We want our own six-axis arc welding robot for shops that weld steel frames and brackets in small cells. Their fitters lose hours to torch cables that snag on the fixtures, so the torch cable has to run inside the wrist. Sell it complete with stand, wire feed and torch. Reach is 1440 mm to the wrist centre, with 6 kg at the tool flange. The base should swing at least 300° in all and the torch should roll at least 180° either way. I'd like 180°/s or better on the three big axes and 380°/s on the wrist axes. It has to come back to the same spot within 0.1 mm at the wire tip.

It bolts to four M20 floor anchors on a 680 mm square, with the shoulder 700 to 900 mm above the floor. Customers must also be able to put the arm on their own stands, so keep the usual foot: four M16 bolts on a 260 mm square. The tool face is fixed too: 50 mm bore, 62 mm pilot, eight M4 and a 4 mm pin on a 56 mm circle. The wire comes on standard 300 mm spools of 15 kg. The controller takes three-phase 200 V at 1.5 kVA, and the welding source gives 350 A at 60% duty. Both are separate cabinets. Everything on the floor, full spool included, should stay under 310 kg for the forklift.

Plan on 3,000 a year. It's a mid-priced machine: cost matters, but so does uptime amid spatter and dust. Gear grease and any batteries must be changeable with the robot bolted down, and a fitter must be able to find the axis zeros again after a motor swap.

## Design

**What the arm has to hold**

The axes, from the floor up, are S (swing), L (shoulder), U (elbow), R (forearm roll), B (wrist bend) and T (torch roll). My mass estimates are 18 kg for the lower arm, 25 kg for the elbow with its drives, 5 kg for the feeder, 11 kg for the forearm, 4 kg for the wrist and 6 kg of payload. Three axes at their worst poses:

- U: all beyond the elbow has a first moment of about 14.5 kg m along the forearm and 8 kg m above the axis, so √(14.5² + 8²) × 9.81 = about 162 N m.
- L: (51 kg × 0.614 m + 16.6 + 18 × 0.31) × 9.81 = about 525 N m.
- B: (6 × 0.18 + 4 × 0.08) × 9.81 = about 14 N m.

**Where things go**

1. **Link lengths.** The shoulder is 155 mm forward of S, the lower arm is 614 mm long, and the forearm runs 200 mm above the elbow axis and 640 mm out. 155 + 614 + √(200² + 640²) = 1440 mm.

2. **Feeder behind the elbow.** The torch cable is then about 0.91 m long and runs straight into the forearm. A feeder at the shoulder would need at least 614 + 670 + 178 = 1462 mm of cable, with the elbow's bend in it.

3. **Spool on the turning head.** Spool and hub weigh 16 kg. On the elbow they would add 16 × 9.81 × 0.614 = 96 N m at L and take it past its 600 N m rating. On the head they load only S. The holder turns the spool 27° away from the L motor.

4. **Cables up the middle of S.** A motor on the S axis would block that way, and cables outside would have to wrap round 340° of swing. The motor therefore stands off centre and drives a hollow reducer through a 24:92 gear pair. The cables rise through an acetal liner with a 47 mm bore.

**Drives**

| Axis | Motor | Gearing | Rated / peak, N m | Speed, °/s |
|---|---|---|---|---|
| S | 1 kW | 125:1, hollow cycloidal | 275 / 830 | 230 |
| L | 2 kW | 121:1, cycloidal | 600 / 1800 | 200 |
| U | 750 W | 121:1, cycloidal | 205 / 610 | 230 |
| R | 200 W | 81:1, strain wave and spur | 25 / 53 | 430 |
| B | 100 W | 81:1, belt and strain wave | 16 / 37 | 430 |
| T | 100 W | 51:1, belt, mitre, planetary, spur | 7 / 12 | 630 |

5. **L motor.** A 1 kW motor (3.18 N m) at 80% efficiency needs 525 / (3.18 × 0.8) = 206:1. At its 5000 rpm limit that gives 146°/s, which misses 180. The 2 kW motor gives 6.37 × 121 × 0.8 = 617 N m, and turns at 4030 rpm for 200°/s. The reducer is rated 784 N m and its bearings carry the arm.

6. **Split last gears on R and T.** The teeth are hobbed and hardened, not ground, so a plain pair has 0.12 mm of play. On R's 52 mm pitch radius, with the flange 178 mm off the axis, that is 0.41 mm at the flange. Each last mesh therefore has a two-part gear, drawn against both flanks by a C spring. R's spring holds 720 N × 24.5 mm × 104/64 = 29 N m, above the 25 rated. T's holds 290 N × 27.75 mm = 8 N m, above the 7 rated.

7. **Hollow wrist.** Both wrist motors sit in the forearm's root, under the torch cable, with a belt along each side. T's drive enters along the B axis and passes the cable on one side. The torch roll axis lies 30 mm from the B axis, and the flange keeps its 50 mm bore.

**Structure and how it is made**

8. **Lower arm: ductile iron, sand cast.** Its waist is 96 × 79 mm round an 84 × 66 mm cable tunnel. At L's 1800 N m peak the stress is about 35 MPa. Even tripled at a hole's edge that is 105 MPa, under the 180 MPa or so that ductile iron bears in fatigue, so stiffness decides. Aluminium in this section would flex over twice as much. Both hubs are milled in one holding, which keeps L and U parallel.

9. **Other housings: mostly A356-T6.**
   - Base, head and elbow casing are sand cast with cores, because they are large and hollow.
   - Forearm and wrist nose are gravity die cast.
   - The wrist body is investment cast for its narrow inner ways.
   - The two belt covers are pressure die cast in A380, with draft and even 3 mm walls.

10. **Turned and cut pieces.** Gears are 16MnCr5, hobbed and carburised. The small mitre gears are metal injection moulded with their teeth. Most plates and brackets are laser-cut S235.

11. **Stand.** A 219 × 8 mm tube, 300 mm long, is welded between two 20 mm plates. The shoulder comes to 340 + 450 = 790 mm. The top plate is drilled, tapped and reamed after welding.

12. **Insulated torch.** A 14 mm laminate ring separates torch and arm, with separate screws and pins on each side.

**Cables and hoses**

- Under S, two looms and the welding lead lie in slack loops on a greased acetal plate.
- The main loom loops outside the shoulder, runs inside the lower arm and loops again at the elbow. The welding lead follows outside in two rubber-lined saddles.
- The welding lead has 3 × 16 = 48 mm². 350 A at 60% duty is 271 A effective, or 5.6 A/mm².
- The wrist motors' wires wind round a plastic guide tube, which keeps the torch cable off them.
- Bushes are slit, and the clamps, elbow lid and gland are in halves, so the harness goes in with its plugs on.

**Bought parts**

Servo motors with brakes and absolute encoders, reducers, bearings, seals, belts, connectors, feeder, spool hub, and torch with shock sensor.

**Order of assembly**

1. Screw the S reducer into the head. Seat the cable tube in the base, lower the head over it and screw the reducer down from below.
2. Fit the S motor, L drive, lower arm, elbow casing and U drive.
3. Join forearm, hollow shaft and front ring. Fit them to the casing, then the R drive with its split gear wound and pinned.
4. Build the wrist on the bench, slide it between the forearm's prongs, and fit pivots, motors and belts.
5. Lay the wrist motors' wires through the hollow shaft, then fit the guide tube and grease plugs. Draw in the harness from below and close the clamps round it.
6. Fit feeder, torch, panels and covers. Bolt the robot to the stand and add the spool.

**Service**

- Each axis has a pair of 4 mm home holes. A pin through both sets a known angle. T needs a gauge, not drawn yet, with the torch and insulator taken off.
- The battery comes out on its own hatch while the connector plate stays on.
- S grease leaves through a drain in the side of the base.

**Check against the brief**

| Target | Verdict |
|---|---|
| Reach 1440 mm | Met |
| Torch cable inside the wrist | Met through the wrist housing and flange; between the forearm's prongs it arches in the open, which must be tried on real fixtures; if it snags, the prongs need a guard over it |
| Uptime amid spatter and dust | To be tested |
| 6 kg at the flange | Met by estimate with the payload centred at the flange: L 525 of 600, U 162 of 205, B 14 of 16 N m |
| Swing 300°, torch roll ±180° | Met: 340° and ±210°; the torch cable's life in twist is to be tested, since R and T at their ends together twist it by 360° |
| 180°/s and 380°/s | Met: slowest are 200 and 430 |
| 0.1 mm repeatability | To be tested from one side; approached from either side, gear play alone exceeds it |
| Shoulder 700–900 mm | Met: 790 mm |
| Anchors, foot, tool face, spool | Met: 22 mm holes on 680 mm; 18 mm holes on 260 mm; 50 mm bore, 62 mm pilot, eight M4 and a 4 mm pin on 56 mm; 50 mm hub for the spool's 50.5 mm bore |
| Under 310 kg | 275 kg by estimate; to be weighed |
| 200 V, 1.5 kVA | Voltage met; mean power to be tested |
| 350 A at 60% | Lead heating to be tested; the torch's maker must confirm 60% at 350 A |
| Grease and batteries in place | Batteries met. Grease missed at three units: S, L, U and the R and T gear rooms have ports; the R and B strain wave units and T's planetary gearbox have none. Each of these three needs a grease inlet and outlet within reach on the bolted-down robot, to be worked out with their makers; in the slim wrist this may cost wall thickness |
| Finding zeros | Met on five axes by pin holes; T's gauge is still to be drawn, and needs the torch and insulator off |
| Mid price at 3,000 a year | Not costed; to be priced before release |

**Weak spots**

- T's planetary gearbox (10 arcmin) and mitre gears together leave about 0.085 mm of play at the wire tip, 74 mm off the axis. The plain S gear pair leaves about 0.1 mm at the wire tip at full reach. Seams should be approached from the same side, which is also how a robot's repeatability is measured (ISO 9283). I have yet to ask the buyer whether 0.1 mm must hold from either side; if so, S needs a split gear, T a gearbox with less play, and S, L and U encoders at their joints, since the 1 arcmin of lost motion that is usual in cycloidal reducers is alone about 0.55 mm at the wire tip at full reach.
- B has little in reserve, so a payload centred more than about 35 mm beyond the flange must be lighter than 6 kg.
- The looms bend tightly at the ends of L, U and R travel, and so does the welding lead at the glide plate. They are wearing parts. A bending test must set the hours after which each is renewed, well before its strands or insulation give way. If the main loom or the welding lead wears out too soon for a job that lifts the robot off its stand, its bends must be widened before release.
- Changing the harness means lifting the robot off its stand, because the base opens from below. That costs uptime and stays open: unless the buyer agrees to it, the base needs an opening in its side.
- A crash at full swing bends the S stop pin, which is then renewed. That it stops the loaded arm isn't shown: the swing's energy must be worked out against the pin's bending, and the pin thickened if it falls short.

I have yet to put the three units' grease ways into the model that follows, and its cables still lack a proven life. I won't release the robot until both, and the open points above, are settled.

design.py (build123d, millimetres) builds the pieces and their assembly, and ends with product, the parts list, where each made piece names the folder of its shop programs. Its other words: bodies: what moves as one, the first standing still; joins: how the copies of a body hold; joints: a tree, each at 0 in the pose drawn; couples: gears, screws, belts and cables; cables: drawn only; order: each copy with the way it comes from, and how far; show: about six seconds of the product at work; stands: false if it is held, hung or bolted down; mounted: what a wall, door or bench holds; yearly: how many are made in a year; spec: the ratings, loads, sizes and flows of such a product; drives: what moves each axis; tools: tool points with their payload; harnesses: wires and cables with their ends, holds and runs, cut to length. Part 1 of 5:

FILE: design.py
"""Six-axis hollow-wrist arc welding robot, 1440 mm reach, with pedestal, wire feeder, spool and torch.

Each link has a frame of its own on its axis: x forward, y to the robot's left, z up, with the lower arm upright,
the forearm level and the wrist straight. The axes are S, L, U, R, B and T, from the base outward.
"""

import math
from collections import namedtuple
from dataclasses import dataclass
from functools import cache

from build123d import *
from build123d import draft as draft_faces


# ---------------------------------------------------------------- axes and pose
SHOULDER_X, SHOULDER_Z = 155, 450
ARM_LENGTH = 614
ELBOW_RISE = 200
FOREARM_LENGTH = 640
WRIST_OFFSET, WRIST_LENGTH = 30, 178
POSE = dict(S=-8, L=21, U=24, R=0, B=-85, T=0)
RANGE = dict(S=(-170, 170), L=(-90, 155), U=(-85, 150), R=(-150, 150), B=(-135, 90), T=(-210, 210))

# ---------------------------------------------------------------- shop standards
STOCK = 2  # left on castings where they are machined
DRAFT, LEAST_DRAFT = 1.5, 1.1
FLANK_R = 400  # of a cast flank that is rounded across the parting
PLAY = 0.04  # off the shaft, at pilots and slip fits
BOND = 0.02  # G7 seats of miniature bearings, whose outer rings are set in retaining compound
NIP = 0.2  # gap under what clamps a bearing's ring, which may be 0.12 under its width
LEAD_IN = 0.5
SEAL_LEAD_ANGLE = 25  # of the polished taper over which a shaft enters its lip seal
PIN_D = 4  # dowels, and the setting pin that passes both home holes of an axis
# Socket screws are of class 12.9. They and the set screws go in with thread locker, the grease plugs with thread sealant.
# The washers on aluminium are hardened, 300 HV. The A356 castings leave the foundry in temper T6.
TIE_BAR_D = 10  # a cast bar that carries a peg for cable ties
PITCH = {2.5: 0.45, 3: 0.5, 4: 0.7, 5: 0.8, 6: 1, 8: 1.25, 10: 1.5, 12: 1.75, 16: 2, 24: 1.5}
CLEAR = {2.5: 2.9, 3: 3.4, 4: 4.5, 5: 5.5, 6: 6.6, 8: 9, 10: 11, 12: 13.5, 16: 18}
CAP_HEAD = {2.5: (4.5, 2), 3: (5.5, 2.5), 4: (7, 3), 5: (8.5, 4), 6: (10, 5), 8: (13, 6), 10: (16, 8), 12: (18, 10),
            16: (24, 14)}  # ISO 4762: head, key
WASHER = {4: (4.3, 9, 0.8), 6: (6.4, 12, 1.6), 8: (8.4, 16, 1.6), 10: (10.5, 20, 2), 16: (17, 30, 3)}  # ISO 7089: bore, outside, thickness


def polar(r, angle):
    return r * math.cos(math.radians(angle)), r * math.sin(math.radians(angle))


def fall(height, draft=LEAST_DRAFT):
    return height * math.tan(math.radians(draft))


def circle_of(count, d, start=0):
    return [polar(d / 2, start + 360 * k / count) for k in range(count)]


def corners_of(w, h, u=0, v=0):
    return [(u + i * w / 2, v + j * h / 2) for i, j in ((-1, -1), (1, -1), (1, 1), (-1, 1))]


# ---------------------------------------------------------------- pedestal
PLATE_T = 20
FLOOR_W, ANCHOR_SQUARE, ANCHOR_D = 730, 680, 22
COLUMN_D, COLUMN_WALL, COLUMN_H = 219, 8, 300
TOP_W = 400
PEDESTAL_H = COLUMN_H + 2 * PLATE_T

# ---------------------------------------------------------------- bought drives
# their fixed faces are sealed with liquid gasket
Reducer = namedtuple("Reducer", "carrier body flange flange_from flange_to length bore case_m case_holes carrier_m carrier_holes")
S_REDUCER = Reducer(150, 182, 222, 40, 62, 80, 57, 10, circle_of(8, 204, 22.5), 10, circle_of(9, 118))
L_REDUCER = Reducer(132, 160, 189, 35, 57, 74, 22, 8, circle_of(12, 175, 15), 8,
                    [polar(r, 30 + 120 * k + a) for k in range(3) for r, a in ((56, -24), (56, -8), (56, 8), (56, 24),
                            (41, -11), (41, 11))])
U_REDUCER = Reducer(100, 122, 145, 18, 33, 65, 18, 6, circle_of(12, 134, 15), 10,
                    [polar(38, 180 * k + a) for k in range(2) for a in (-30, 0, 30)])
Motor = namedtuple("Motor", "frame land flange stator brake encoder brake_d encoder_d pilot bolt_circle m shaft shaft_length key hand")
S_MOTOR = Motor(100, 63, 10, 88, 34, 34, 99, 80, 80, 115, 8, 16, 44, 5, -1)
L_MOTOR = Motor(130, 52, 12, 64, 28, 26, 104, 72, 110, 145, 8, 22, 50, 6, 1)
U_MOTOR = Motor(110, 77, 10, 58, 28, 36, 109, 88, 80, 130, 6, 16, 35, 5, -1)
R_MOTOR = Motor(60, 36, 6, 62, 30, 22, 59, 48, 50, 70, 5, 14, 30, 5, -1)
WRIST_MOTOR = Motor(40, 21, 7, 48, 24, 16, 39, 32, 30, 46, 4, 8, 15, 0, 1)
MOTOR_PILOT_H = 2.5
Gear = namedtuple("Gear", "module teeth width")
S_GEAR, S_PINION = Gear(1.5, 92, 14), Gear(1.5, 24, 16)
R_GEAR, R_PINION, R_SCISSOR = Gear(1, 104, 17), Gear(1, 64, 11.5), Gear(1, 64, 5)
T_GEAR, T_PINION = Gear(1, 68, 6), Gear(1, 17, 13)
MITRE = Gear(1, 18, 4)
BACKLASH = 0.06  # the teeth stay as hobbed and hardened, not ground or lapped
SPLIT_SHIFT = 0.055  # the last meshes of R and T have a split gear, whose halves stand so far to each side and bear on opposite flanks
# A C spring draws a pin of each half together, and so follows runout and wear. Its gap as fitted, and how much less that is free, are in degrees.
Spring = namedtuple("Spring", "r width thickness gap free pin")
R_SPRING = Spring(24.5, 6, 7, 36, 8.5, 5)  # 720 N at 900 MPa, which is 29 N m at the joint
T_SPRING = Spring(27.75, 4.5, 6, 36, 12, 3)  # 290 N at 810 MPa, which is 8 N m at the joint
S_UNIT_RATIO, L_RATIO, U_RATIO, R_UNIT_RATIO, B_UNIT_RATIO, T_UNIT_RATIO = 32.5, 121, 121, 50, 100, 8
BELT_PITCH, BELT_W, BELT_T = 3, 6, 1.2  # HTD 3M
MOTOR_PULLEY_TEETH, WRIST_PULLEY_TEETH = dict(B=40, T=20), 32


def centre_distance(a, b):
    return a.module * (a.teeth + b.teeth) / 2


# ---------------------------------------------------------------- base
FOOT_W, FOOT_T = 300, 18
FOOT_BOLTS = corners_of(260, 260)
FOOT_DOWELS = [(-100, -132), (100, 132)]
DOWEL_D, DOWEL_SLOT = 12, 14  # the near dowel places the foot; the far one, in a slot, sets its angle
DRUM_D, DRUM_H = 288, 160
BOX_BACK, BOX_W, BOX_H = -255, 244, 136
S_SEAT_Z = 78  # the reducer's carrier stands here
DECK_Z = 54
TUBE_D, TUBE_BORE, TUBE_FLANGE_D, TUBE_FLANGE_T, TUBE_TOP = 55, 50, 80, 8, 202
TUBE_SEAT_Z = S_SEAT_Z - TUBE_FLANGE_T
TUBE_LINER_BORE, LINER_COLLAR_D, LINER_COLLAR_T, CABLE_WAY_D = 47, 67, 4, 62
TUBE_RING, TUBE_RING_ROOM = (74, 2), 1.5  # O-ring, squeezed a quarter
# Grease goes in at the head, passes the S reducer along its cranks, gathers in a channel under it, and leaves by the drum's left side
S_GREASE_WAYS, GREASE_WAY_D, GREASE_CHANNEL = circle_of(3, 90, 40), 8, (100, 4)
DRAIN_AT, DRAIN_M, DRAIN_MOUTH_Y = (-10, 44.5, 63), 12, DRUM_D / 2 - 2
SHEET_T, TAPPED_T = 3, 5
STRAP_X, STRAP_Z, STRAP_SCREWS = -88, 12, [(0, -90), (0, 90)]  # the harness is tied to it
GLIDE_D, GLIDE_Z, GLIDE_SCREWS = 258, 6, [polar(123, a) for a in (-115, -40, 40, 115)]  # the floor that the S axis's cable loops slide on
STOP_R, STOP_PIN_D, STOP_SEAT_Z, STOP_SOCKET = 160, 20, 126, 32  # S axis's stop
S_HOME = polar(135, 50)  # the setting pin goes in from above, through the brim on the far side
EARTH_STUD_AT, EARTH_BOLT_AT = (-40, -80), (-100, 132)  # protective earth inside, site earth outside
PANEL_Z = 68
PANEL_SCREWS = corners_of(224, 116, 0, PANEL_Z) + [(0, PANEL_Z - 58), (0, PANEL_Z + 58)]

# ---------------------------------------------------------------- turning head
DISC_D, DISC_Z, DISC_T = 286, DRUM_H + 3, 15
S_GEAR_Z, S_ROOF_Z, S_MOTOR_Z = 169, 188, 212
S_MOTOR_ANGLE, S_MOTOR_TURN = 105, 12
S_MOTOR_XY = polar(centre_distance(S_GEAR, S_PINION), S_MOTOR_ANGLE)
BOSS_D, BOSS_NEAR, BOSS_FAR = 210, 2, 62
L_SEAT_Y, L_MOTOR_Y = -27, 70
HOUSING_NEAR, HOUSING_FAR, HOUSING_TOP = -141, -30, 272
HEAD_LID_SCREWS = corners_of(76, 82, -80, -86)
HEAD_OUTLET, HEAD_OUTLET_LEAN = (51, -98, 291), 32
HEAD_PEG = (38, 17, 284)
HOUSING_BACK, HEAD_PARTING = -147, DISC_Z + 12
HOUSING_COVER_SCREWS = [(-149, 192), (-149, 236), (-70, 192), (8, 192), (8, 236)]
BRIM_D, BRIM_X, BRIM_Z, BRIM_T = 302, 24, 171, 15  # a round brim, which widens toward the front and has the S axis's dog under it
RIM_THREADS = [polar(157, side * a) for side in (-1, 1) for a in (15, 30, 45)]  # for dogs that shorten the swing
DOG_M, DOG_LENGTH = 16, 20
GABLE = [(-129, DISC_Z + 5, 0), (86, DISC_Z + 5, 0), (81, 268, 0), (18, 308, 24), (-34, HOUSING_TOP + STOCK, 20), (-131, HOUSING_TOP + STOCK, 14)]
GABLE_ROOM = [(-118, 204, 0), (66, 204, 0), (71, 263, 0), (18, 296, 14), (-30, 262, 14), (-118, 262, 10)]
POST_Z = 320
POST_SCREWS = [(-66, -10), (-106, 36)]
PAD_D, PAD_H, PAD_M = 30, 22, 12  # stop pads
L_HOME = polar(100, 72)
L_PAD_R = 135
L_PAD = (SHOULDER_X + polar(L_PAD_R, 104 - RANGE["L"][0])[0], SHOULDER_Z + polar(L_PAD_R, 104 - RANGE["L"][0])[1])
LUG_W, LUG_Y, LUG_DRAFT = 30, -46, 2  # the arm's stop lug
BUFFER_D, BUFFER_H, BUFFER_M, BUFFER_STUD, BUFFER_AT = 20, 15, 6, 10, (-21, 137)  # on the lug's front
STOP_BLOCK = [(96, 256, 18), (148, 256, 24), (186, 306, 10), (177, 326, 8), (96, 314, 18)]  # the arm's buffer meets its sloping front
# z, x from, x to, y from, y to, corner radius; the far side swells into a shelf under the L motor
COLUMN_ROWS = [(176, 40, 122, -86, 84, 38), (215, 52, 136, -56, 88, 32), (265, 57, 171, -12, 124, 20), (295, 59, 191, 0, 124, 16),
               (335, 61, 216, 4, 70, 15), (370, 62, 235, 4, 63, 13), (420, 62, 252, 4, 60, 10), (450, 62, 254, 4, 60, 10)]

# ---------------------------------------------------------------- lower arm
L_HUB_D, L_HUB_FACE, L_HUB_RIM = 184, -45, -2
U_HUB_D, U_HUB_FACE, U_HUB_RIM = 142, -95, -72
U_SEAT_Y = -78
ARM_FACE, ARM_PARTING = -130, U_HUB_RIM
U_HOME_R, U_HOME_ANGLE, U_HOME_Y, U_SET_AT = 94, -56, -48, -55  # U alone is set off its zero, with the forearm lowered
U_HOME, U_CASING_HOME = polar(U_HOME_R, U_HOME_ANGLE), polar(U_HOME_R, U_HOME_ANGLE - U_SET_AT)
# outside and cable tunnel: z, x from, x to, y from, y to, corner radius
ARM_ROWS = [(20, -84, 84, -46, -29, 6), (60, -72, 72, -58, -24, 9), (90, -63, 63, -88, -22, 12), (125, -56, 56, -126, -38, 13),
            (170, -52, 52, -129, -48, 13),
            (300, -49, 49, -129, -50, 13), (440, -48, 48, -129, -50, 13), (490, -51, 51, -118, -52, 13), (535, -58, 58, -103, -66, 11),
            (565, -63, 63, -96, -73, 8), (606, -68, 68, -93, -74, 7)]
ARM_ROOM_ROWS = [(10, -78, 78, -170, -46, 10), (60, -65, 65, -165, -46.5, 10), (95, -55, 55, -150, -47, 10), (135, -48, 48, -124, -50, 12),
                 (170, -46, 46, -121, -55, 9),
                 (300, -43, 43, -122, -56, 9), (430, -42, 42, -122, -56, 14), (490, -43, 43, -125, -61, 24), (535, -48, 48, -140, -80, 24),
                 (572, -50, 50, -160, -98, 24)]
CLAMP_Z = (168, 392)
CLAMP_W, CLAMP_H, CLAMP_SCREW_X = 98, 44, 36
CLIP_FOOT, CLIP_FOOT_T = 17, 3  # from a clip's screw to its cable; both ends of its band, and a washer
LEAD_D = 16
SADDLE_OFFSET, SADDLE_BORE, SADDLE_T, SADDLE_W, SADDLE_SCREWS = 28, 30, 3, 24, [(-28, 0), (28, 0)]
SLEEVE_D, BUSH_D, SLEEVE_SCREWS = 33, 40, [(-21.5, 0), (21.5, 0)]
CORE_HOLE_D, CORE_HOLE_Y, CORE_HOLE_Z = 34, -49.6, (245, 320)
RUBBER_GRIP = 2  # oversize of rubber parts in cored holes

# ---------------------------------------------------------------- elbow casing
CASING_BACK, SIDE_BOX_Y, CHIN_Y = 45, -130, -40
U_BARREL_D, U_MOTOR_Y = 152, 2
RING_X, RING_D, RING_T, RING_NOSE_D, RING_LENGTH = 142, 172, 16, 146, 30
RING_SCREWS = [polar(79.5, -30 + 48 * k) for k in range(6)]
R_DRIVE_ANGLE = -58  # from +y toward +z
R_DRIVE_Y, R_DRIVE_DZ = polar(centre_distance(R_GEAR, R_PINION), R_DRIVE_ANGLE)
R_UNIT_D, R_UNIT_FLANGE_T, R_UNIT_SCREWS = 68, 10, circle_of(4, 79)
R_PINION_SCREWS = circle_of(6, 34)
R_GEAR_X, BULKHEAD_X = 116, 108
R_BEARING, R_BEARING_X = (76, 146, 16), RING_X - 6  # crossed roller ring, which centres the front ring in the casing
R_INNER_SCREWS, R_OUTER_SCREWS = circle_of(8, 89, 22.5), circle_of(8, 133, 22.5)
R_HOME = (-66, 0)
LOCK_PIN_D, LOCK_PIN_R = 4, 17  # a pin holds the wound scissor gear until it is in mesh, and is drawn through a grease port
CABLE_BORE = 50
GUIDE_D, GUIDE_BORE, R_SHAFT_BORE = 51, 48, 70  # the torch cable runs in the guide tube, the wrist's wires round it
FEEDER_SEAT_Z, BRACKET_T = 78, 6
FEEDER_SEAT_SCREWS = corners_of(70, 20, -125, -19)
FEEDER_BOLTS = [(-240, 42), (-100, 42)]
SIDE_BOX_ROOT, BOX_SLOPE_ENDS = -50, [(41.5, 198), (85, 119)]
# seen from the front: the side box, the R barrel, the bulge of its drive, the chin, and the arch over the lower arm
CASING_OUTLINE = [(SIDE_BOX_Y, 268, 14), (-76, 272, 30), (-44, 297, 56), (44, 297, 80), (97, 244, 60), (96, 168, 60), (102, 128, 60),
                  (98, 94, 36), (79, 70, 30), (70, 13, 28), (0, 10, 200), (CHIN_Y, 11.5, 18), (CHIN_Y, 80, 38), (-102, 88, 20),
                  (SIDE_BOX_Y, 108, 16)]
TOP_PAD_Z, TOP_PAD_X, TOP_PAD_Y, CASING_FRONT = 302, (82, 134), (-44, 20), 157
# the front swells from the side box and the chin up to the ring: radius about the R axis, x, corner radius
CASING_SWELL = [(0, CASING_FRONT, 0), (96, CASING_FRONT, 24), (120, 145, 70), (210, 139, 0)]
ELBOW_INLET, ELBOW_INLET_LEAN = (101, -101, 78), -130
CASING_BAR, CASING_PEG_X = (-72, 202), 72
LEAD_BRACKET_Y, LEAD_BRACKET_W, LEAD_BRACKET_SCREWS = -112, 24, [(12, 0), (54, 0)]

# ---------------------------------------------------------------- forearm
ROOT_X, FORK_X = RING_X + RING_LENGTH + 2, 384
SIDE_Y, POCKET_Y, PRONG_Y = 59, 52, 45.5
COVER_H, COVER_WALL, COVER_SEAT, COVER_DRAFT, SCALLOP_R = 12, 3, 3.5, 8, 5.5
FOREARM_SIDE = [(198, -3, 30), (198, -85, 36), (350, -85, 400), (605, -47, 100), (688, -47, 46), (688, 55, 46), (380, 14, 400)]
COVER_SCREWS = [(205, -44), (312, -78), (420, -67.5), (512, -54), (596, -41.5), (660, -35.5), (678, 18), (596, 35.5), (501, 23),
                (410, 11), (303, 0)]
# x, y from, y to, z from, z to, corner radius
FOREARM_ROWS = [(186, -56, 56, -60, 58, 44), (215, -56, 56, -66, 52, 26), (270, -56, 56, -70, 44, 14), (390, -56, 56, -64, 37, 10),
                (470, -56, 56, -50, 32, 7), (530, -56, 56, -40, 30, 6)]
B_MOTOR_X, T_MOTOR_X, WRIST_MOTOR_Z = 331, 262, -49
MOTOR_PLATE_SCREWS = corners_of(80, 18)  # a key reaches them past the belts
BELT_Y = 60  # inner edge of both belts
PIVOT_D, PIVOT_FLANGE_D, PIVOT_FLANGE_T = 30, 54, 3
B_OUTPUT_SCREWS, T_PIVOT_SCREWS = circle_of(8, 44), circle_of(4, 44, 45)
GUARD_D, GUARD_FLANGE_D, GUARD_FLANGE_T, GUARD_SCREWS = 57, 74, 3, circle_of(2, 66)
FOREARM_PEG = (268, -35, 2)
GROMMET_D, GUIDE_FROM, GUIDE_TO = 57, CASING_BACK + 1, FORK_X + STOCK

# ---------------------------------------------------------------- wrist
WRIST_Y, WRIST_UNDER, WRIST_OVER, CHEEK_Y, CHEEK_R = 45, 46, 42, 15.5, 32
HOUSING_X, HOUSING_SLOPE, BAND_X, NOSE_X, NOSE_LENGTH = 96, 5, 122, 145, 25
WRIST_SECTION = [(-WRIST_Y, -WRIST_UNDER, 9), (WRIST_Y, -WRIST_UNDER, 9), (WRIST_Y, WRIST_OVER, 32), (-WRIST_Y, WRIST_OVER, 32)]  # about the T axis
NOSE_SECTION = [*WRIST_SECTION[:2], (WRIST_Y, 23.5, 3), (26.5, WRIST_OVER, 3), (-26.5, WRIST_OVER, 3), (-WRIST_Y, 23.5, 3)]
NOSE_SCREWS, NOSE_DOWELS = circle_of(8, 82, 22.5), circle_of(2, 85.5, 45)  # the screws are drawn up crosswise, to 0.9 N m
CAP_T, CAP_STOCK = 6, 1  # a steel cap ends the nose and clamps the T bearing's outer ring
CAP_X = NOSE_X + NOSE_LENGTH - CAP_T
B_HOME, T_HOME = (26, 22), (-38, -39)  # a gauge joins the cap's home hole to the flange's pin hole
B_UNIT_D, B_UNIT_T, B_UNIT_SCREWS = 80, 22.5, circle_of(8, 73, 22.5)
T_SHAFT_Y = math.sqrt(centre_distance(T_GEAR, T_PINION) ** 2 - WRIST_OFFSET ** 2)
T_SHAFT_D, MITRE_BACK = 6, 16
T_SLEEVE_D, T_UNIT_D, T_UNIT_X, T_UNIT_LENGTH = 20, 26, 76, 40
T_UNIT_END, T_UNIT_SCREWS = T_UNIT_X + T_UNIT_LENGTH, circle_of(4, 19)
T_PINION_ANGLE = -math.degrees(math.atan2(WRIST_OFFSET, T_SHAFT_Y))
T_PLATE_SCREWS = [polar(31, T_PINION_ANGLE + a) for a in (-32, 32)]
T_GEAR_X, T_GEAR_SCREWS = 131, circle_of(8, 55.5)
T_SPRING_TURN = 120
# a pin holds the wound trim gear until it is in mesh, and is drawn through the plugged boss on the housing's back
T_LOCK_PIN, T_LOCK_PIN_D, T_PORT_X = polar(28.25, T_SPRING_TURN), 2.5, HOUSING_X - 4
LINER_X, LINER_END, LINER_GAP, LINER_SHOULDER_D = 106, 167, 0.25, 53.5
LINER_RING, LINER_GROOVE = (CABLE_BORE, 2), (53.5, 162, 164.6)  # O-ring, squeezed an eighth; its groove's diameter and ends
T_BEARING, T_BEARING_END, T_SEAL, NOSE_BORE = (60, 76, 8), CAP_X, (65, 73, 4), 71  # the bearing lies in one bore of the nose
T_BEARING_X = T_BEARING_END - T_BEARING[2]
SUPPORT_BEARING, SMALL_BEARING, PINION_BEARING = (PIVOT_D, 37, 4), (T_SHAFT_D, 13, 5), (5, 11, 5)  # 6706, 686 and 685
PINION_BEARING_X = NOSE_X + 0.5
FLANGE_PILOT_D, FLANGE_HOLES = 62, circle_of(8, 56)
FLANGE_PIN, MOUNT_PIN = polar(28, -67.5), polar(28, 112.5)
INSULATOR_D, INSULATOR_T, MOUNT_T, MOUNT_LENGTH = 70, 14, 4, 16
NECK_BEND = 32

# ---------------------------------------------------------------- brackets and spool
YELLOW_X, YELLOW_T, YELLOW_Y, YELLOW_TOP = -138, 8, (-28, 137), 410
HOLDER_BOLTS = corners_of(38, 30, 97, 377)
HOLDER_BEND_Y, HOLDER_T, SPOOL_YAW = 172, 12, 27  # the holder turns the spool away from the L motor
SPOOL_D, SPOOL_W, SPOOL_BORE, SPOOL_BARREL_D, WINDING_D = 300, 103, 50.5, 210, 280  # spool S300 of EN ISO 544
SPOOL_FLANGE_T, SPOOL_REACH, SPOOL_Z = 6, 110, 392
CONDUIT_D, COUPLING_LENGTH = 12, 50


# ================================================================ modelling helpers
WAYS = {"+X": ((1, 0, 0), (0, 1, 0)), "-X": ((-1, 0, 0), (0, 1, 0)), "+Y": ((0, 1, 0), (1, 0, 0)),
        "-Y": ((0, -1, 0), (1, 0, 0)), "+Z": ((0, 0, 1), (1, 0, 0)), "-Z": ((0, 0, -1), (1, 0, 0))}
UP = (Align.CENTER, Align.CENTER, Align.MIN)


def facing(way, x=0, y=0, z=0):
    """The plane through a point that looks along a named way, or that leans so many degrees from +z toward +x."""
    out, along = WAYS.get(way) or ((polar(1, way)[1], 0, polar(1, way)[0]), (0, 1, 0))
    return Plane((x, y, z), x_dir=along, z_dir=out)


def upright(plane, points):
    """Points given as on the link's drawing, in the coordinates of a plane that may see them from behind."""
    sign = 1 if sum(plane.y_dir) > 0 else -1
    return [(p[0], sign * p[1], *p[2:]) for p in points]


def outline(corners):
    """A sketch through corners (u, v, radius)."""
    area = sum(a[0] * b[1] - b[0] * a[1] for a, b in zip(corners, [*corners[1:], corners[0]]))
    with BuildSketch() as sketch:
        Polygon(*[c[:2] for c in corners[::1 if area > 0 else -1]], align=None)
        for u, v, radius in corners:
            if radius:
                fillet(sketch.vertices().sort_by_distance((u, v, 0))[0], radius)
    return sketch.sketch


def oblong(u0, u1, v0, v1, radius):
    return [(u0, v0, radius), (u1, v0, radius), (u1, v1, radius), (u0, v1, radius)]


def square(w, radius):
    return oblong(-w / 2, w / 2, -w / 2, w / 2, radius)


def slab(plane, corners, height, edge=0, draft=0, foot=0, parting=None):
    """An outline raised from a plane, with radii on its far edge and at its foot. Its sides have draft from that plane,
    or its two ends from a parting."""
    with BuildPart() as part:
        extrude(plane * outline(upright(plane, corners)), height, dir=plane.z_dir)
        if draft:
            ends = part.faces().filter_by(plane)
            draft_faces(ends if parting else part.faces() - ends, parting or plane, draft)
        for radius, end in ((edge, -1), (foot, 0)):
            if radius:
                fillet(part.faces().sort_by(Axis(plane.origin, plane.z_dir))[end].edges(), radius)
    return part.part


def turned(profile, plane=Plane.XY):
    """A profile of (radius, height) or (radius, height, corner radius), revolved about the plane's normal."""
    with BuildPart() as part:
        revolve(plane * (Plane.XZ * outline([(*p, 0)[:3] for p in profile])), Axis(plane.origin, plane.z_dir))
    return part.part


def rod(d, z0, z1, bore_d=0):
    return turned([(bore_d / 2, z0), (d / 2, z0), (d / 2, z1), (bore_d / 2, z1)])


def stepped(outside, inside=(), start=0, edge=LEAD_IN, mouth=0):
    """The profile of a turned piece from its steps (diameter, end height), with every outer corner chamfered, the bore's by mouth if given."""
    def side(steps):
        return [p for (d, z), z0 in zip(steps, [start] + [s[1] for s in steps]) for p in ((d / 2, z0), (d / 2, z))]

    sharp = side(outside) + side(inside or [(0, outside[-1][1])])[::-1]
    profile = []
    for a, b, c in zip([sharp[-1], *sharp], sharp, [*sharp[1:], sharp[0]]):
        before, after = (Vector(b) - Vector(a)).normalized(), (Vector(c) - Vector(b)).normalized()
        if b[0] and before.cross(after).Z > 0.5:
            size = mouth if mouth and b in side(inside) else edge
            profile += [(b[0] - size * before.X, b[1] - size * before.Y), (b[0] + size * after.X, b[1] + size * after.Y)]
        else:
            profile.append(b)
    return list(dict.fromkeys(profile))


def seal_lead(profile, d, z, end_d):
    """The profile with a taper down to end_d, in place of the chamfer, where the land of diameter d ends at height z."""
    length = (d - end_d) / 2 / math.tan(math.radians(SEAL_LEAD_ANGLE))
    return [(r, h) if math.dist((r, h), (d / 2, z)) > 1 else (end_d / 2, z) if h == z else (r, z + math.copysign(length, h - z))
            for r, h in profile]


def flowing(plane, rows, draft=0, sections=18, parting=None):
    """A smooth body through rows (height, u0, u1, v0, v1, corner radius). Its v faces fall away from the middle of u by the draft;
    its u faces fall away from the v of a parting."""
    def side(u, inward, *ends):
        if parting is None:
            return Line([(u, v) for v in ends])
        return ThreePointArc([(u + inward * (v - parting) ** 2 / (2 * FLANK_R), v) for v in (ends[0], sum(ends) / 2, ends[1])])

    rates = [[(q - p) / (b[0] - a[0]) for p, q in zip(a, b)] for a, b in zip(rows, rows[1:])]
    slopes = [rates[0], *([2 * p * q / (p + q) if p * q > 0 else 0 for p, q in zip(a, b)] for a, b in zip(rates, rates[1:])), rates[-1]]
    faces = []
    for i in range(sections):
        height = rows[0][0] + (rows[-1][0] - rows[0][0]) * i / (sections - 1)
        k = max(j for j in range(len(rows) - 1) if rows[j][0] <= height)
        h = rows[k + 1][0] - rows[k][0]
        t = (height - rows[k][0]) / h
        _, u0, u1, v0, v1, r = [(1 + 2 * t) * (1 - t) ** 2 * a + t * (1 - t) ** 2 * h * p + t * t * (3 - 2 * t) * b
                                + t * t * (t - 1) * h * q
                                for a, b, p, q in zip(rows[k], rows[k + 1], slopes[k], slopes[k + 1])]
        crown = fall(u1, draft) + 0.2
        with BuildSketch(plane.offset(height)) as section:
            with BuildLine():
                near = ThreePointArc((u0 + r, v0 + crown), ((u0 + u1) / 2, v0), (u1 - r, v0 + crown))
                front = side(u1, -1, v0 + r, v1 - r)
                far = ThreePointArc((u1 - r, v1 - crown), ((u0 + u1) / 2, v1), (u0 + r, v1 - crown))
                back = side(u0, 1, v1 - r, v0 + r)
                add([front, back])
                for a, b in ((near, front), (front, far), (far, back), (back, near)):
                    Bezier(a @ 1, a @ 1 + a % 1 * r * 0.52, b @ 0 - b % 0 * r * 0.52, b @ 0)
            make_face()
        faces.append(section.sketch.face())
    with BuildPart() as part:
        loft(faces)
    return part.part


def blend(part, radius):
    """Fillets the corner where the last feature meets the casting."""
    fillet(part.edges(Select.NEW), radius)


@dataclass
class Cut:
    """A machined feature. Its plane looks out of the metal; rise is how much metal may stand above that plane."""

    kind: str
    name: str
    plane: Plane
    d: float
    depth: float
    points: list
    rise: float = 0
    fit: bool = False
    cored: bool = False
    size: tuple = ()
    drilled: float = 0

    @property
    def drill_depth(self):
        return self.drilled or self.depth + (3 * PITCH[self.d] if self.kind == "tap" else 1.5 * (self.kind == "drill" and self.fit))

    @property
    def drill_d(self):
        return self.d - (PITCH[self.d] if self.kind == "tap" else 0.3 * self.fit)

    def places(self, above=0):
        return [self.plane.location * Pos(u, v, above) for u, v in self.points]


def flat(name, plane, w, h, cutter=20, rise=STOCK + 1, points=((0, 0),)):
    """A face milled over w by h."""
    return Cut("flat", name, plane, cutter, 0, upright(plane, points), rise, size=(w, h))


def bore(name, plane, d, depth, points=((0, 0),), rise=0, fit=False, cored=False):
    """A round, flat-bottomed seat; one that fits is H7 and has a lead-in."""
    return Cut("bore", name, plane, d, depth, upright(plane, points), rise, fit, cored)


def drill(name, plane, d, depth, points=((0, 0),), rise=0, fit=False):
    """A drilled hole; one that fits is reamed."""
    return Cut("drill", name, plane, d, depth, upright(plane, points), rise, fit)


def tap(name, plane, m, depth, points=((0, 0),), rise=0, drilled=0):
    """A tapped hole; drilled is how deep it goes where it runs on as a passage."""
    return Cut("tap", name, plane, m, depth, upright(plane, points), rise, drilled=drilled)


def pin_hole(name, plane, depth, at):
    return drill(name, plane, PIN_D, depth, [at], fit=True)


def pin_slot(name, plane, d, length, depth, at):
    """A slot for a dowel, H7 across and with a lead-in, which points at the plane's origin."""
    return Cut("slot", name, plane, d, depth, upright(plane, [at]), fit=True, size=(length, d))


def table(*cuts):
    return {cut.name: cut for cut in cuts}


def slot_room(cut):
    (u, v), = cut.points
    with BuildPart() as part:
        with BuildSketch(Plane.XY.offset(-LEAD_IN)) as section:
            SlotOverall(*cut.size, rotation=math.degrees(math.atan2(v, u)))
        extrude(amount=LEAD_IN - cut.depth)
        extrude(section.sketch, LEAD_IN, taper=-45)
    return part.part


def machine(cuts):
    """Takes a table of features off the part that is being built: each face by itself, and the seats and holes of a side together."""
    batches = {}
    for cut in cuts.values():
        r = cut.d / 2
        if cut.kind == "flat":
            w, h = cut.size
            tool = slab(Plane.XY, oblong(-w / 2, w / 2, -h / 2, h / 2, r), cut.rise)
        elif cut.kind == "slot":
            tool = slot_room(cut)
        else:
            wall = [(r, -cut.depth), (r, cut.rise)]
            if cut.fit:
                wall = [(r, -cut.depth), (r, -LEAD_IN), (r + LEAD_IN, 0)]
            floor = [(0, -cut.depth)]
            if cut.drill_depth > cut.depth:
                core = cut.drill_d / 2
                floor = [(0, -cut.drill_depth), (core, -cut.drill_depth), (core, -cut.depth)]
            tool = turned([*floor, *wall, (0, wall[-1][1])])
        batch = cut.name if cut.kind == "flat" else tuple(round(v) for v in cut.plane.z_dir)
        batches.setdefault(batch, []).extend(place * tool for place in cut.places())
    for tools in batches.values():
        add(tools, mode=Mode.SUBTRACT)


def finished(blank, cuts, *rooms):
    """A blank less its cored rooms and its machined features."""
    with BuildPart() as part:
        add(blank)
        for room in rooms:
            add(room, mode=Mode.SUBTRACT)
        machine(cuts)
    return part.part


# ================================================================ base
@cache
def base_skin():
    under = facing("+Z", z=-STOCK)
    with BuildPart() as part:
        add(slab(under, oblong(-FOOT_W / 2, FOOT_W / 2, -FOOT_W / 2, FOOT_W / 2, 20), FOOT_T + 2 * STOCK, 3, DRAFT))
        add(turned([(0, 10), (DRUM_D / 2, 10), (DRUM_D / 2 - 3, DRUM_H, 2), (0, DRUM_H)]))
        blend(part, 8)
        # connector box, on a neck that leaves room for the rear bolts
        half = [(BOX_BACK - STOCK - 3, BOX_W / 2 + 2, 9), (-195, BOX_W / 2 + 2, 14), (-180, 98, 20), (-80, 98, 10)]
        add(slab(under, half + [(x, -y, r) for x, y, r in half[::-1]], BOX_H + STOCK, 4, 1.2))
        blend(part, 8)
    return part.part


@cache
def base_rooms():
    """The reducer's well, and the cable room under the deck that runs back into the box"""
    well = turned([(0, S_SEAT_Z + 4 + STOCK), (86, S_SEAT_Z + 4 + STOCK), (90, 72, 5), (126, 72, 8), (129, DRUM_H + 1), (0, DRUM_H + 1)])
    with BuildPart() as cellar:
        add(turned([(0, -STOCK - 1), (116, -STOCK - 1), (114, DECK_Z - STOCK, 10), (0, DECK_Z - STOCK)]))
        add(slab(facing("+X", BOX_BACK - 8), oblong(-102, 102, 20, 116, 12), 56, 8))
        add(slab(facing("+X", BOX_BACK), oblong(-84, 84, 22, 114, 10), 106, 8))
        add(slab(facing("+X", -235), oblong(-60, 60, 12, 61, 10), 157, 6))
        add(slab(facing("-Z", -STOP_R, 0, STOP_SEAT_Z), oblong(-22, 34, -22, 22, 18), STOP_SOCKET + 6, 5), mode=Mode.SUBTRACT)
    return well, cellar.part


STRAP_SEAT = facing("-Z", STRAP_X, 0, STRAP_Z)
EARTH_SEAT = facing("-Z", *EARTH_STUD_AT, DECK_Z - 1)
STOP_SEAT = facing("+Z", -STOP_R, 0, STOP_SEAT_Z)
CHANNEL_FLOOR = facing("+Z", z=S_SEAT_Z - GREASE_CHANNEL[1])
DRAIN_MOUTH = facing("+Y", DRAIN_AT[0], DRAIN_MOUTH_Y, DRAIN_AT[2])
BASE_CUTS = table(
    flat("mounting face", facing("-Z", -55), 490, 390, 63, rise=6),
    bore("deck", facing("-Z", z=DECK_Z), 140, 0, rise=STOCK + 1),
    drill("carrier screw holes", facing("-Z", z=DECK_Z), CLEAR[10], 32, S_REDUCER.carrier_holes),
    drill("bolt holes", facing("-Z"), CLEAR[16], FOOT_T + 3, FOOT_BOLTS),
    drill("dowel hole", facing("-Z"), DOWEL_D, FOOT_T + 3, FOOT_DOWELS[:1], fit=True),
    pin_slot("dowel slot", facing("-Z"), DOWEL_D, DOWEL_SLOT, FOOT_T + 3, FOOT_DOWELS[1]),
    bore("glide seat", facing("-Z"), GLIDE_D + 2, GLIDE_Z),
    tap("glide threads", facing("-Z", z=GLIDE_Z), 4, 9, GLIDE_SCREWS),
    flat("strap seat", STRAP_SEAT, 28, 204, rise=STRAP_Z + 1),
    tap("strap threads", STRAP_SEAT, 5, 11, STRAP_SCREWS),
    bore("earth stud seat", EARTH_SEAT, 30, 0, rise=STOCK + 1),
    tap("earth stud thread", EARTH_SEAT, 6, 11),
    bore("boss", facing("+Z", z=S_SEAT_Z + 4), 180, 0, rise=STOCK + 1),
    bore("carrier seat", facing("+Z", z=S_SEAT_Z + 4), S_REDUCER.carrier, 4, fit=True),
    bore("grease channel", facing("+Z", z=S_SEAT_Z), *GREASE_CHANNEL),
    bore("tube seat", CHANNEL_FLOOR, TUBE_FLANGE_D, CHANNEL_FLOOR.origin.Z - TUBE_SEAT_Z, fit=True),
    bore("collar seat", facing("+Z", z=TUBE_SEAT_Z), LINER_COLLAR_D + 1, LINER_COLLAR_T + 0.1),
    bore("cable way", facing("+Z", z=TUBE_SEAT_Z - LINER_COLLAR_T), CABLE_WAY_D, 15),
    drill("drain well", CHANNEL_FLOOR, GREASE_WAY_D, CHANNEL_FLOOR.origin.Z - DRAIN_AT[2], [DRAIN_AT[:2]]),
    bore("bolt seats", facing("+Z", z=FOOT_T), 32, 0, FOOT_BOLTS, rise=STOCK + 1),
    bore("earth bolt seat", facing("+Z", z=FOOT_T), 18, 0, [EARTH_BOLT_AT], rise=STOCK + 1),
    tap("earth bolt thread", facing("+Z", z=FOOT_T), 8, 12, [EARTH_BOLT_AT]),
    bore("stop seat", STOP_SEAT, PAD_D + 4, 0, rise=BOX_H + 6 - STOP_SEAT_Z),
    drill("stop socket", STOP_SEAT, STOP_PIN_D, STOP_SOCKET, fit=True),
    pin_hole("S home hole", facing("+Z", z=DRUM_H), 10, S_HOME),
    flat("panel face, lower half", facing("-Z", BOX_BACK - 11, 0, PANEL_Z + 1), 22, 280, rise=PANEL_Z + 4),
    flat("panel face, upper half", facing("+Z", BOX_BACK - 11, 0, PANEL_Z - 1), 22, 280, rise=PANEL_Z + 4),
    tap("panel threads", facing("-X", BOX_BACK), 5, 11, PANEL_SCREWS),
    tap("S grease drain", DRAIN_MOUTH, DRAIN_M, 16, rise=2, drilled=DRAIN_MOUTH_Y - DRAIN_AT[1] + GREASE_WAY_D / 2),
)


def make_base():
    return finished(base_skin(), BASE_CUTS, *base_rooms())


STOP_PIN_PROFILE = stepped([(STOP_PIN_D + 0.05, DRUM_H - STOP_SEAT_Z)], start=-STOP_SOCKET, edge=1)


def make_stop_pin():
    """Struck at full speed it bends, takes up the swing, and is renewed"""
    return turned(STOP_PIN_PROFILE)


# ================================================================ turning head
def shoulder(way, y):
    return facing(way, SHOULDER_X, y, SHOULDER_Z)


S_MOTOR_SEAT = facing("+Z", *S_MOTOR_XY, S_MOTOR_Z).rotated((0, 0, S_MOTOR_TURN))
S_MOTOR_SCREWS = circle_of(4, S_MOTOR.bolt_circle, 45)
HEAD_OUTLET_FACE = facing(HEAD_OUTLET_LEAN, *HEAD_OUTLET)
SHOULDER_PAD = facing("+Z", SHOULDER_X, (BOSS_NEAR + BOSS_FAR) / 2, SHOULDER_Z + BOSS_D / 2 + 5)
HOUSING_SPOT = facing("-Y", -26, HOUSING_NEAR + 3, 255)


def tie_post(plane, length=24):
    """A cast peg that a cable tie goes round"""
    return turned([(0, 0), (2 + length / 10, 0), (4, length, 1), (6, length), (6, length + 4, 1.5), (0, length + 4)], plane)


def gabled(side, far, near, corner, edge, draft=0):
    """A side outline between two y, whose near front corner is rounded to follow the disc."""
    with BuildPart() as part:
        add(slab(facing("-Y", y=far), side, far - near, draft=draft, parting=Plane.XY.offset(HEAD_PARTING)))
        uprights = part.faces().sort_by(Axis.X)[-1].edges().sort_by(Axis.Y)
        fillet(uprights[0], corner)
        fillet(part.edges().sort_by_distance(uprights[-1].center())[0], edge + 4)
        roof = [f for f in part.faces() if f.normal_at().Z > 0.3]
        fillet([e for f in roof for e in f.edges() if e.center().X > 60 or abs(e.tangent_at().Y) < 0.9], edge)
    return part.part


def cable_housing():
    """With its sloping outlet, its rear flange, and the post for the transport bracket."""
    parting = Plane.XY.offset(HEAD_PARTING)
    with BuildPart() as part:
        add(gabled(GABLE, HOUSING_FAR, HOUSING_NEAR, 38, 11, LEAST_DRAFT))
        add(HEAD_OUTLET_FACE * rod(BUSH_D + 10, -6, 0))
        blend(part, 2)
        flange = [(-163, DISC_Z + 4, 8), (21, DISC_Z + 4, 8), (19, 260, 14), (-140, 260, 8), (-161.5, 240, 8)]
        add(slab(facing("-X", -118), flange, STOCK + 1.5 - HOUSING_BACK - 118, 4, LEAST_DRAFT, 4, parting))
        post = [(-130, 14, 20), (-84, -29, 20), (-50, -29, 14), (-44, -2, 14), (-86, 24, 20), (-90, 58, 14), (-130, 58, 18)]
        add(slab(parting.offset(-1), post, POST_Z + STOCK + 1 - HEAD_PARTING, 4, LEAST_DRAFT))
        add(slab(parting, [(-127, -48, 6), (-49, -48, 6), (-49, -10, 6), (-100, 26, 6), (-127, 26, 6)], HOUSING_TOP - 8 - HEAD_PARTING, 4,
                 LEAST_DRAFT))
    return part.part


@cache
def head_skin():
    skirt = S_SEAT_Z + S_REDUCER.flange_to - STOCK
    rim, brim, boss = DISC_D / 2, BRIM_D / 2, BOSS_D / 2
    with BuildPart() as part:
        add(turned([(0, skirt), (112, skirt), (114, DISC_Z, 4), (rim - 0.3, DISC_Z, 1.5), (rim, DISC_Z + DISC_T, 3),
                    (134, DISC_Z + DISC_T + 1, 5), (119, 200, 16), (0, 200)]))
        add(flowing(Plane.XY, COLUMN_ROWS, 1, 22))
        blend(part, 4)
        add(turned([(0, BRIM_Z), (brim, BRIM_Z, 4), (brim - 0.3, BRIM_Z + BRIM_T, 4), (0, BRIM_Z + BRIM_T)], facing("+Z", BRIM_X)))
        add(turned([(0, BOSS_NEAR), (boss, BOSS_NEAR, 3), (boss - 1, BOSS_FAR, 9), (90, BOSS_FAR, 3), (88, L_MOTOR_Y + STOCK),
                    (0, L_MOTOR_Y + STOCK)], shoulder("+Y", 0)))
        blend(part, 2)
        # stop block under the shoulder, and the rear stop's ear with its boss
        add(slab(facing("-Y", y=20), STOP_BLOCK, 50, 7, 1))
        blend(part, 6)
        add(slab(facing("+Y", y=7), [(14, 414, 5), (75, 350, 5), (75, 470, 5), (18, 430, 5)], 18, 3))
        add(turned([(0, BOSS_NEAR - STOCK), (17, BOSS_NEAR - STOCK), (18, 28, 5), (0, 28)], facing("+Y", L_PAD[0], 0, L_PAD[1])))
        add(turned([(0, DISC_Z), (12.5, DISC_Z), (12.8, HEAD_PARTING), (0, HEAD_PARTING)], facing("+Z", STOP_R)))  # the dog's boss
        # two ribs at the column's foot, and a pad for equipment on the shoulder
        for x, toe, top in ((84, -100, 280), (106, -78, 262)):
            add(slab(facing("+X", x), [(toe, 174, 6), (10, 174, 6), (10, top, 6), (toe + 30, 208, 60)], 12, 5, foot=5))
        add(slab(SHOULDER_PAD.offset(-12), oblong(-12, 12, -20, 20, 4), 12 + STOCK, 1.5, 4))
        add(cable_housing())
        # the S motor's pad, and a peg that the motors' leads are tied to
        add(slab(S_MOTOR_SEAT.offset(-36), square(S_MOTOR.frame + 7, 12), 34, 2, DRAFT))
        for (x, y), d in (((0, 0), 91), *((p, 15) for p in S_MOTOR_SCREWS)):
            add(S_MOTOR_SEAT * Pos(x, y) * turned([(0, -6), (d / 2 + 0.4, -6), (d / 2, STOCK), (0, STOCK)]))
        add(facing("+X", *HEAD_PEG) * rod(TIE_BAR_D, -5.5, 30))
        add(tie_post(facing("+Z", *HEAD_PEG)))
    return part.part


@cache
def head_rooms():
    """The cable housing's inside, open to the lid, the rear cover and the S axis, and the hollow of the column"""
    with BuildPart() as housing:
        add(gabled(GABLE_ROOM, HOUSING_FAR - 10, HOUSING_NEAR + 10, 26, 6))
        add(slab(facing("+Z", z=240), oblong(-111, -49, -119, -51, 10), 62, draft=2))
        add(HEAD_OUTLET_FACE * rod(BUSH_D, -20, 1))
        add(slab(facing("+X", HOUSING_BACK - 3), oblong(-114, -4, 213, 243, 8), 20))
        add(slab(facing("+Z", z=207), [(-138, -124, 8), (-62, -124, 8), (-57, -8, 8), (-88, 10, 8), (-138, 10, 8)], 43, 5, foot=5))
        add(slab(facing("+Z", z=212), [(-119, 17, 8), (-81, -18, 8), (-64, -18, 5), (-62, -6, 5), (-95, 16, 8), (-99, 47, 6), (-119, 47, 6)],
                 76, 4, foot=4))
        add(slab(facing("-Y", y=HOUSING_FAR + 2), [(-36, 206, 10), (40, 206, 10), (40, 277, 10), (18, 291, 10), (-36, 254, 10)], 24))
    with BuildPart() as hollow:
        add(slab(facing("+Y", y=22), [(74, 208, 8), (118, 208, 8), (162, 280, 20), (204, 342, 8), (118, 345, 30), (73, 376, 8)], 108,
                 foot=6))
        add(slab(facing("+Y", y=-16), [(110, 270, 8), (140, 270, 8), (166, 309, 8), (110, 302, 8)], 46, foot=6))
        add(slab(facing("+Y", y=-22), oblong(77, 113, 211, 234, 8), 52, foot=6))
    return housing.part, hollow.part


S_CASE_FACE = facing("-Z", z=S_SEAT_Z + S_REDUCER.flange_to)
L_CASE_FACE = shoulder("-Y", L_SEAT_Y + L_REDUCER.flange_to)
S_SEAL, L_SEAL, U_SEAL = (TUBE_D, 68, 8), (36, 50, 7), (28, 40, 7)
S_MOTOR_SEAL = (S_MOTOR.shaft, 30, 7)  # DIN 3760

HEAD_CUTS = table(
    bore("S case face", S_CASE_FACE, 232, 0, rise=2 * STOCK + 1),
    bore("S case seat", S_CASE_FACE, S_REDUCER.body, 20, fit=True, cored=True),
    bore("gear room", S_CASE_FACE.offset(-20), 148, S_ROOF_Z - S_CASE_FACE.origin.Z - 20, cored=True),
    bore("S seal seat", facing("-Z", z=S_ROOF_Z), S_SEAL[1], S_SEAL[2], fit=True),
    bore("tube hole", facing("-Z", z=S_ROOF_Z + S_SEAL[2]), TUBE_D + 2, 12),
    tap("S case threads", S_CASE_FACE, 10, 21, S_REDUCER.case_holes),
    tap("S grease ports", facing("-Z", z=S_ROOF_Z), 8, 12, [(39, -14), (-39, -16)]),
    bore("dog seat", facing("-Z", STOP_R, 0, DISC_Z + 1), 28, 0, rise=2),
    tap("dog thread", facing("-Z", STOP_R, 0, DISC_Z + 1), DOG_M, BRIM_Z + BRIM_T - DISC_Z - 1),
    tap("rim threads", facing("-Z", z=BRIM_Z), 8, BRIM_T, RIM_THREADS),
    pin_hole("S home hole", facing("-Z", z=DISC_Z), BRIM_Z + BRIM_T - DISC_Z + 1, S_HOME),
    flat("cover face", facing("-Z", HOUSING_BACK - 11, -70, 260), 22, 220, rise=98),
    bore("L flange room", shoulder("-Y", BOSS_NEAR), L_REDUCER.flange + 3, L_CASE_FACE.origin.Y - BOSS_NEAR, cored=True),
    bore("L case seat", L_CASE_FACE, L_REDUCER.body, 19, fit=True, cored=True),
    tap("L case threads", L_CASE_FACE, 8, 20, L_REDUCER.case_holes),
    pin_hole("L home hole", shoulder("-Y", BOSS_NEAR), 10, L_HOME),
    bore("pad seat", facing("-Y", y=BOSS_NEAR), 36, 0, [L_PAD], rise=STOCK + 1),
    tap("pad thread", facing("-Y", y=BOSS_NEAR), PAD_M, 18, [L_PAD]),
    bore("housing spot face", HOUSING_SPOT, 12, 0, rise=STOCK + 1),
    tap("housing thread", HOUSING_SPOT, 5, 8),
    bore("L motor face", shoulder("+Y", L_MOTOR_Y), 182, 0, rise=STOCK + 1),
    bore("L motor seat", shoulder("+Y", L_MOTOR_Y), L_MOTOR.pilot, 4, fit=True),
    bore("L seal seat", shoulder("+Y", L_MOTOR_Y - 4), L_SEAL[1], 11, fit=True),
    bore("L shaft hole", shoulder("+Y", L_MOTOR_Y - 15), 42, 9),
    tap("L motor threads", shoulder("+Y", L_MOTOR_Y), 8, 15, circle_of(4, L_MOTOR.bolt_circle, 45)),
    tap("L grease port", shoulder("+Y", L_MOTOR_Y), 8, 24, [(0, 74)]),
    bore("S motor face", S_MOTOR_SEAT, 93, 0, rise=STOCK + 1),
    bore("S motor bosses", S_MOTOR_SEAT, 16, 0, S_MOTOR_SCREWS, rise=STOCK + 1),
    bore("S motor seat", S_MOTOR_SEAT, S_MOTOR.pilot, 4, fit=True),
    bore("pinion room", S_MOTOR_SEAT.offset(-4), 46, 46),
    tap("S motor threads", S_MOTOR_SEAT, 8, 17, S_MOTOR_SCREWS),
    flat("shoulder pad", SHOULDER_PAD, 50, 66),
    tap("shoulder threads", SHOULDER_PAD, 5, 8, [(0, -11), (0, 11)]),
    flat("post top", facing("+Z", -87, 11, POST_Z), 110, 120),
    tap("post threads", facing("+Z", z=POST_Z), 12, 20, POST_SCREWS),
    flat("lid face", facing("+Z", -86, -91, HOUSING_TOP), 104, 120, rise=12),
    tap("lid threads", facing("+Z", z=HOUSING_TOP), 5, 13, HEAD_LID_SCREWS),
    tap("cover threads", facing("-X", HOUSING_BACK), 5, 11, HOUSING_COVER_SCREWS),
)


def make_turning_head():
    return finished(head_skin(), HEAD_CUTS, *head_rooms())


# ================================================================ lower arm
@cache
def arm_skin():
    with BuildPart() as part:
        add(flowing(Plane.XY, ARM_ROWS, DRAFT, 30, ARM_PARTING))
        add(turned([(0, L_HUB_FACE - STOCK), (L_HUB_D / 2, L_HUB_FACE - STOCK, 7), (L_HUB_D / 2 - 1, L_HUB_RIM, 2), (0, L_HUB_RIM)],
                   facing("+Y")))
        blend(part, 6)
        add(turned([(0, U_HUB_FACE - STOCK), (U_HUB_D / 2 - 1, U_HUB_FACE - STOCK, 6), (U_HUB_D / 2, U_HUB_RIM), (0, U_HUB_RIM)],
                   facing("+Y", z=ARM_LENGTH)))
        for z in CLAMP_Z:
            add(slab(facing("-Y", 0, ARM_FACE + 14, z), oblong(-44, 44, -CLAMP_H / 2, CLAMP_H / 2, 6), 14 + STOCK, draft=3))
            blend(part, 3)
        # lug that meets the shoulder's stops, and the lug for the elbow's home hole
        add(slab(facing("+Y", 0, LUG_Y, L_PAD_R), oblong(-LUG_W / 2, LUG_W / 2, -20, 18, 6), 38, 3, LUG_DRAFT))
        blend(part, 5)
        add(slab(facing("+Y", U_HOME[0], U_HOME_Y - 24, ARM_LENGTH + U_HOME[1]), oblong(-12, 12, -12, 12, 4), 24, 2, 2))
    return part.part


@cache
def arm_rooms():
    """The cable tunnel, which opens in a mouth toward each hub, and a window under each clamp plate."""
    with BuildPart() as room:
        add(flowing(Plane.XY, ARM_ROOM_ROWS, 0, 24, ARM_PARTING))
        for z in CLAMP_Z:
            add(slab(facing("-Y", 0, ARM_FACE + 20, z), oblong(-28.5, 28.5, -13.5, 13.5, 5), 24, draft=DRAFT))
        for mouth in (oblong(-44, 44, 100, 140, 10), oblong(-36, 36, 446, 530, 30)):
            add(slab(facing("-Y", y=-104), mouth, 46, draft=DRAFT))
        for z in CORE_HOLE_Z:
            add(turned([(0, -14), (CORE_HOLE_D / 2, -14), (CORE_HOLE_D / 2, -1), (CORE_HOLE_D / 2 - 1, 20), (0, 20)],
                       facing("+Y", 0, CORE_HOLE_Y, z)))
    return (room.part,)


BUFFER_SEAT = facing("+X", LUG_W / 2 - fall(BUFFER_AT[0] - LUG_Y, LUG_DRAFT), *BUFFER_AT).rotated((0, 0, LUG_DRAFT))
ARM_CUTS = table(
    bore("L case room", facing("+Y", y=L_HUB_RIM), L_REDUCER.body + 6, L_HUB_RIM - L_SEAT_Y - 4, cored=True),
    bore("L carrier seat", facing("+Y", y=L_SEAT_Y + 4), L_REDUCER.carrier, 4, fit=True),
    bore("U seal room", facing("+Y", 0, U_HUB_RIM, ARM_LENGTH), U_REDUCER.body + 4, 2, rise=2),
    bore("U carrier seat", facing("+Y", 0, U_SEAT_Y + 4, ARM_LENGTH), U_REDUCER.carrier, 4, fit=True),
    drill("L screw holes", facing("+Y", y=L_SEAT_Y), CLEAR[8], L_SEAT_Y - L_HUB_FACE + 1, L_REDUCER.carrier_holes),
    drill("U screw holes", facing("+Y", 0, U_SEAT_Y, ARM_LENGTH), CLEAR[10], U_SEAT_Y - U_HUB_FACE + 1, U_REDUCER.carrier_holes),
    bore("L home seat", facing("+Y", y=L_SEAT_Y), 8, 0, [L_HOME], rise=10),
    pin_hole("L home hole", facing("+Y", y=L_SEAT_Y), 22, L_HOME),
    pin_hole("U home hole", facing("+Y", 0, U_HOME_Y, ARM_LENGTH), 10, U_HOME),
    bore("L screw seats", facing("-Y", y=L_HUB_FACE), 14, 0, L_REDUCER.carrier_holes, rise=8),
    bore("U screw seats", facing("-Y", 0, U_HUB_FACE, ARM_LENGTH), 18, 0, U_REDUCER.carrier_holes, rise=4),
    tap("L grease port", facing("-Y", y=L_HUB_FACE - STOCK), 8, L_SEAT_Y + 4 - L_HUB_FACE + 2 * STOCK),
    tap("U grease port", facing("-Y", 0, U_HUB_FACE - STOCK, ARM_LENGTH), 8, U_HUB_RIM - U_HUB_FACE + STOCK),
    flat("clamp pads", facing("-Y", y=ARM_FACE), 110, 60, points=[(0, z) for z in CLAMP_Z]),
    tap("clamp threads", facing("-Y", y=ARM_FACE), 6, 11, [(x, z) for z in CLAMP_Z for x in (-CLAMP_SCREW_X, CLAMP_SCREW_X)]),
    tap("buffer thread", BUFFER_SEAT, BUFFER_M, BUFFER_STUD + 2),
)


def make_lower_arm():
    return finished(arm_skin(), ARM_CUTS, *arm_rooms())


# ================================================================ elbow casing
def roll_axis(way, x):
    return facing(way, x, 0, ELBOW_RISE)


def roll_drive(way, x):
    return facing(way, x, R_DRIVE_Y, ELBOW_RISE + R_DRIVE_DZ)


U_CASE_FACE = facing("-Y", y=U_SEAT_Y + U_REDUCER.flange_to)
R_PORT_FACE = Plane(roll_drive("+X", CASING_FRONT).location * Pos(*polar(LOCK_PIN_R, R_DRIVE_ANGLE)))
ELBOW_INLET_FACE = facing(ELBOW_INLET_LEAN, *ELBOW_INLET)
CASING_CLIP = facing("-X", CASING_BACK, 52, 215)
ELBOW_LID, GLAND_AT = (-122, -44, 27), (-76, 231)  # a half lid's ends and height
ELBOW_LID_SCREWS = corners_of(68, 44, -83, GLAND_AT[1])
# the bracket for the welding lead lies on the side box's sloping back
BOX_KNEE, BOX_FOOT = (Vector(x, SIDE_BOX_ROOT, z) for x, z in BOX_SLOPE_ENDS)
BOX_SLOPE = (BOX_FOOT - BOX_KNEE).normalized()
BOX_BACK_FACE = Plane(BOX_KNEE, BOX_SLOPE, Vector(0, 1, 0).cross(BOX_SLOPE))
LEAD_BRACKET_SEAT = Plane(BOX_BACK_FACE.location * Rot(-LEAST_DRAFT, 0, 0) * Pos(16, SIDE_BOX_ROOT - LEAD_BRACKET_Y))


def casing_hood():
    """Side box, R barrel and chin, with one front that swells up to the ring."""
    with BuildPart() as side_view:
        box = [(36, 261, 9), (36, 208, 9), (*BOX_SLOPE_ENDS[1], 14), (85, 102, 12), (120, 60, 9), (180, 60, 9), (180, 290, 9),
               (92, 290, 9), (68, 261, 8)]
        add(slab(facing("-Y", y=SIDE_BOX_ROOT), box, SIDE_BOX_ROOT - SIDE_BOX_Y, 6, LEAST_DRAFT))
        add(slab(facing("+X", CASING_BACK - STOCK), [(-84, 320, 9), (-84, 102, 20), (-20, 40, 9), (-20, 0, 9), (120, 0, 9), (120, 320, 9)], 150))
        add(slab(facing("+X", 30), oblong(-60, 120, 0, 100, 0), 150))
    with BuildPart() as part:
        add(slab(facing("+X", CASING_BACK - STOCK), CASING_OUTLINE, 130, foot=5))
        add(turned([(0, 0), *CASING_SWELL, (CASING_SWELL[-1][0] + 20, 0)], roll_axis("+X", 0)), mode=Mode.INTERSECT)
        front = [f for f in part.faces() if f.normal_at().X > 0.5]
        fillet([e for e in part.edges() if sum(e in f.edges() for f in front) == 1], 9)
        add(side_view.part, mode=Mode.INTERSECT)
    return part.part
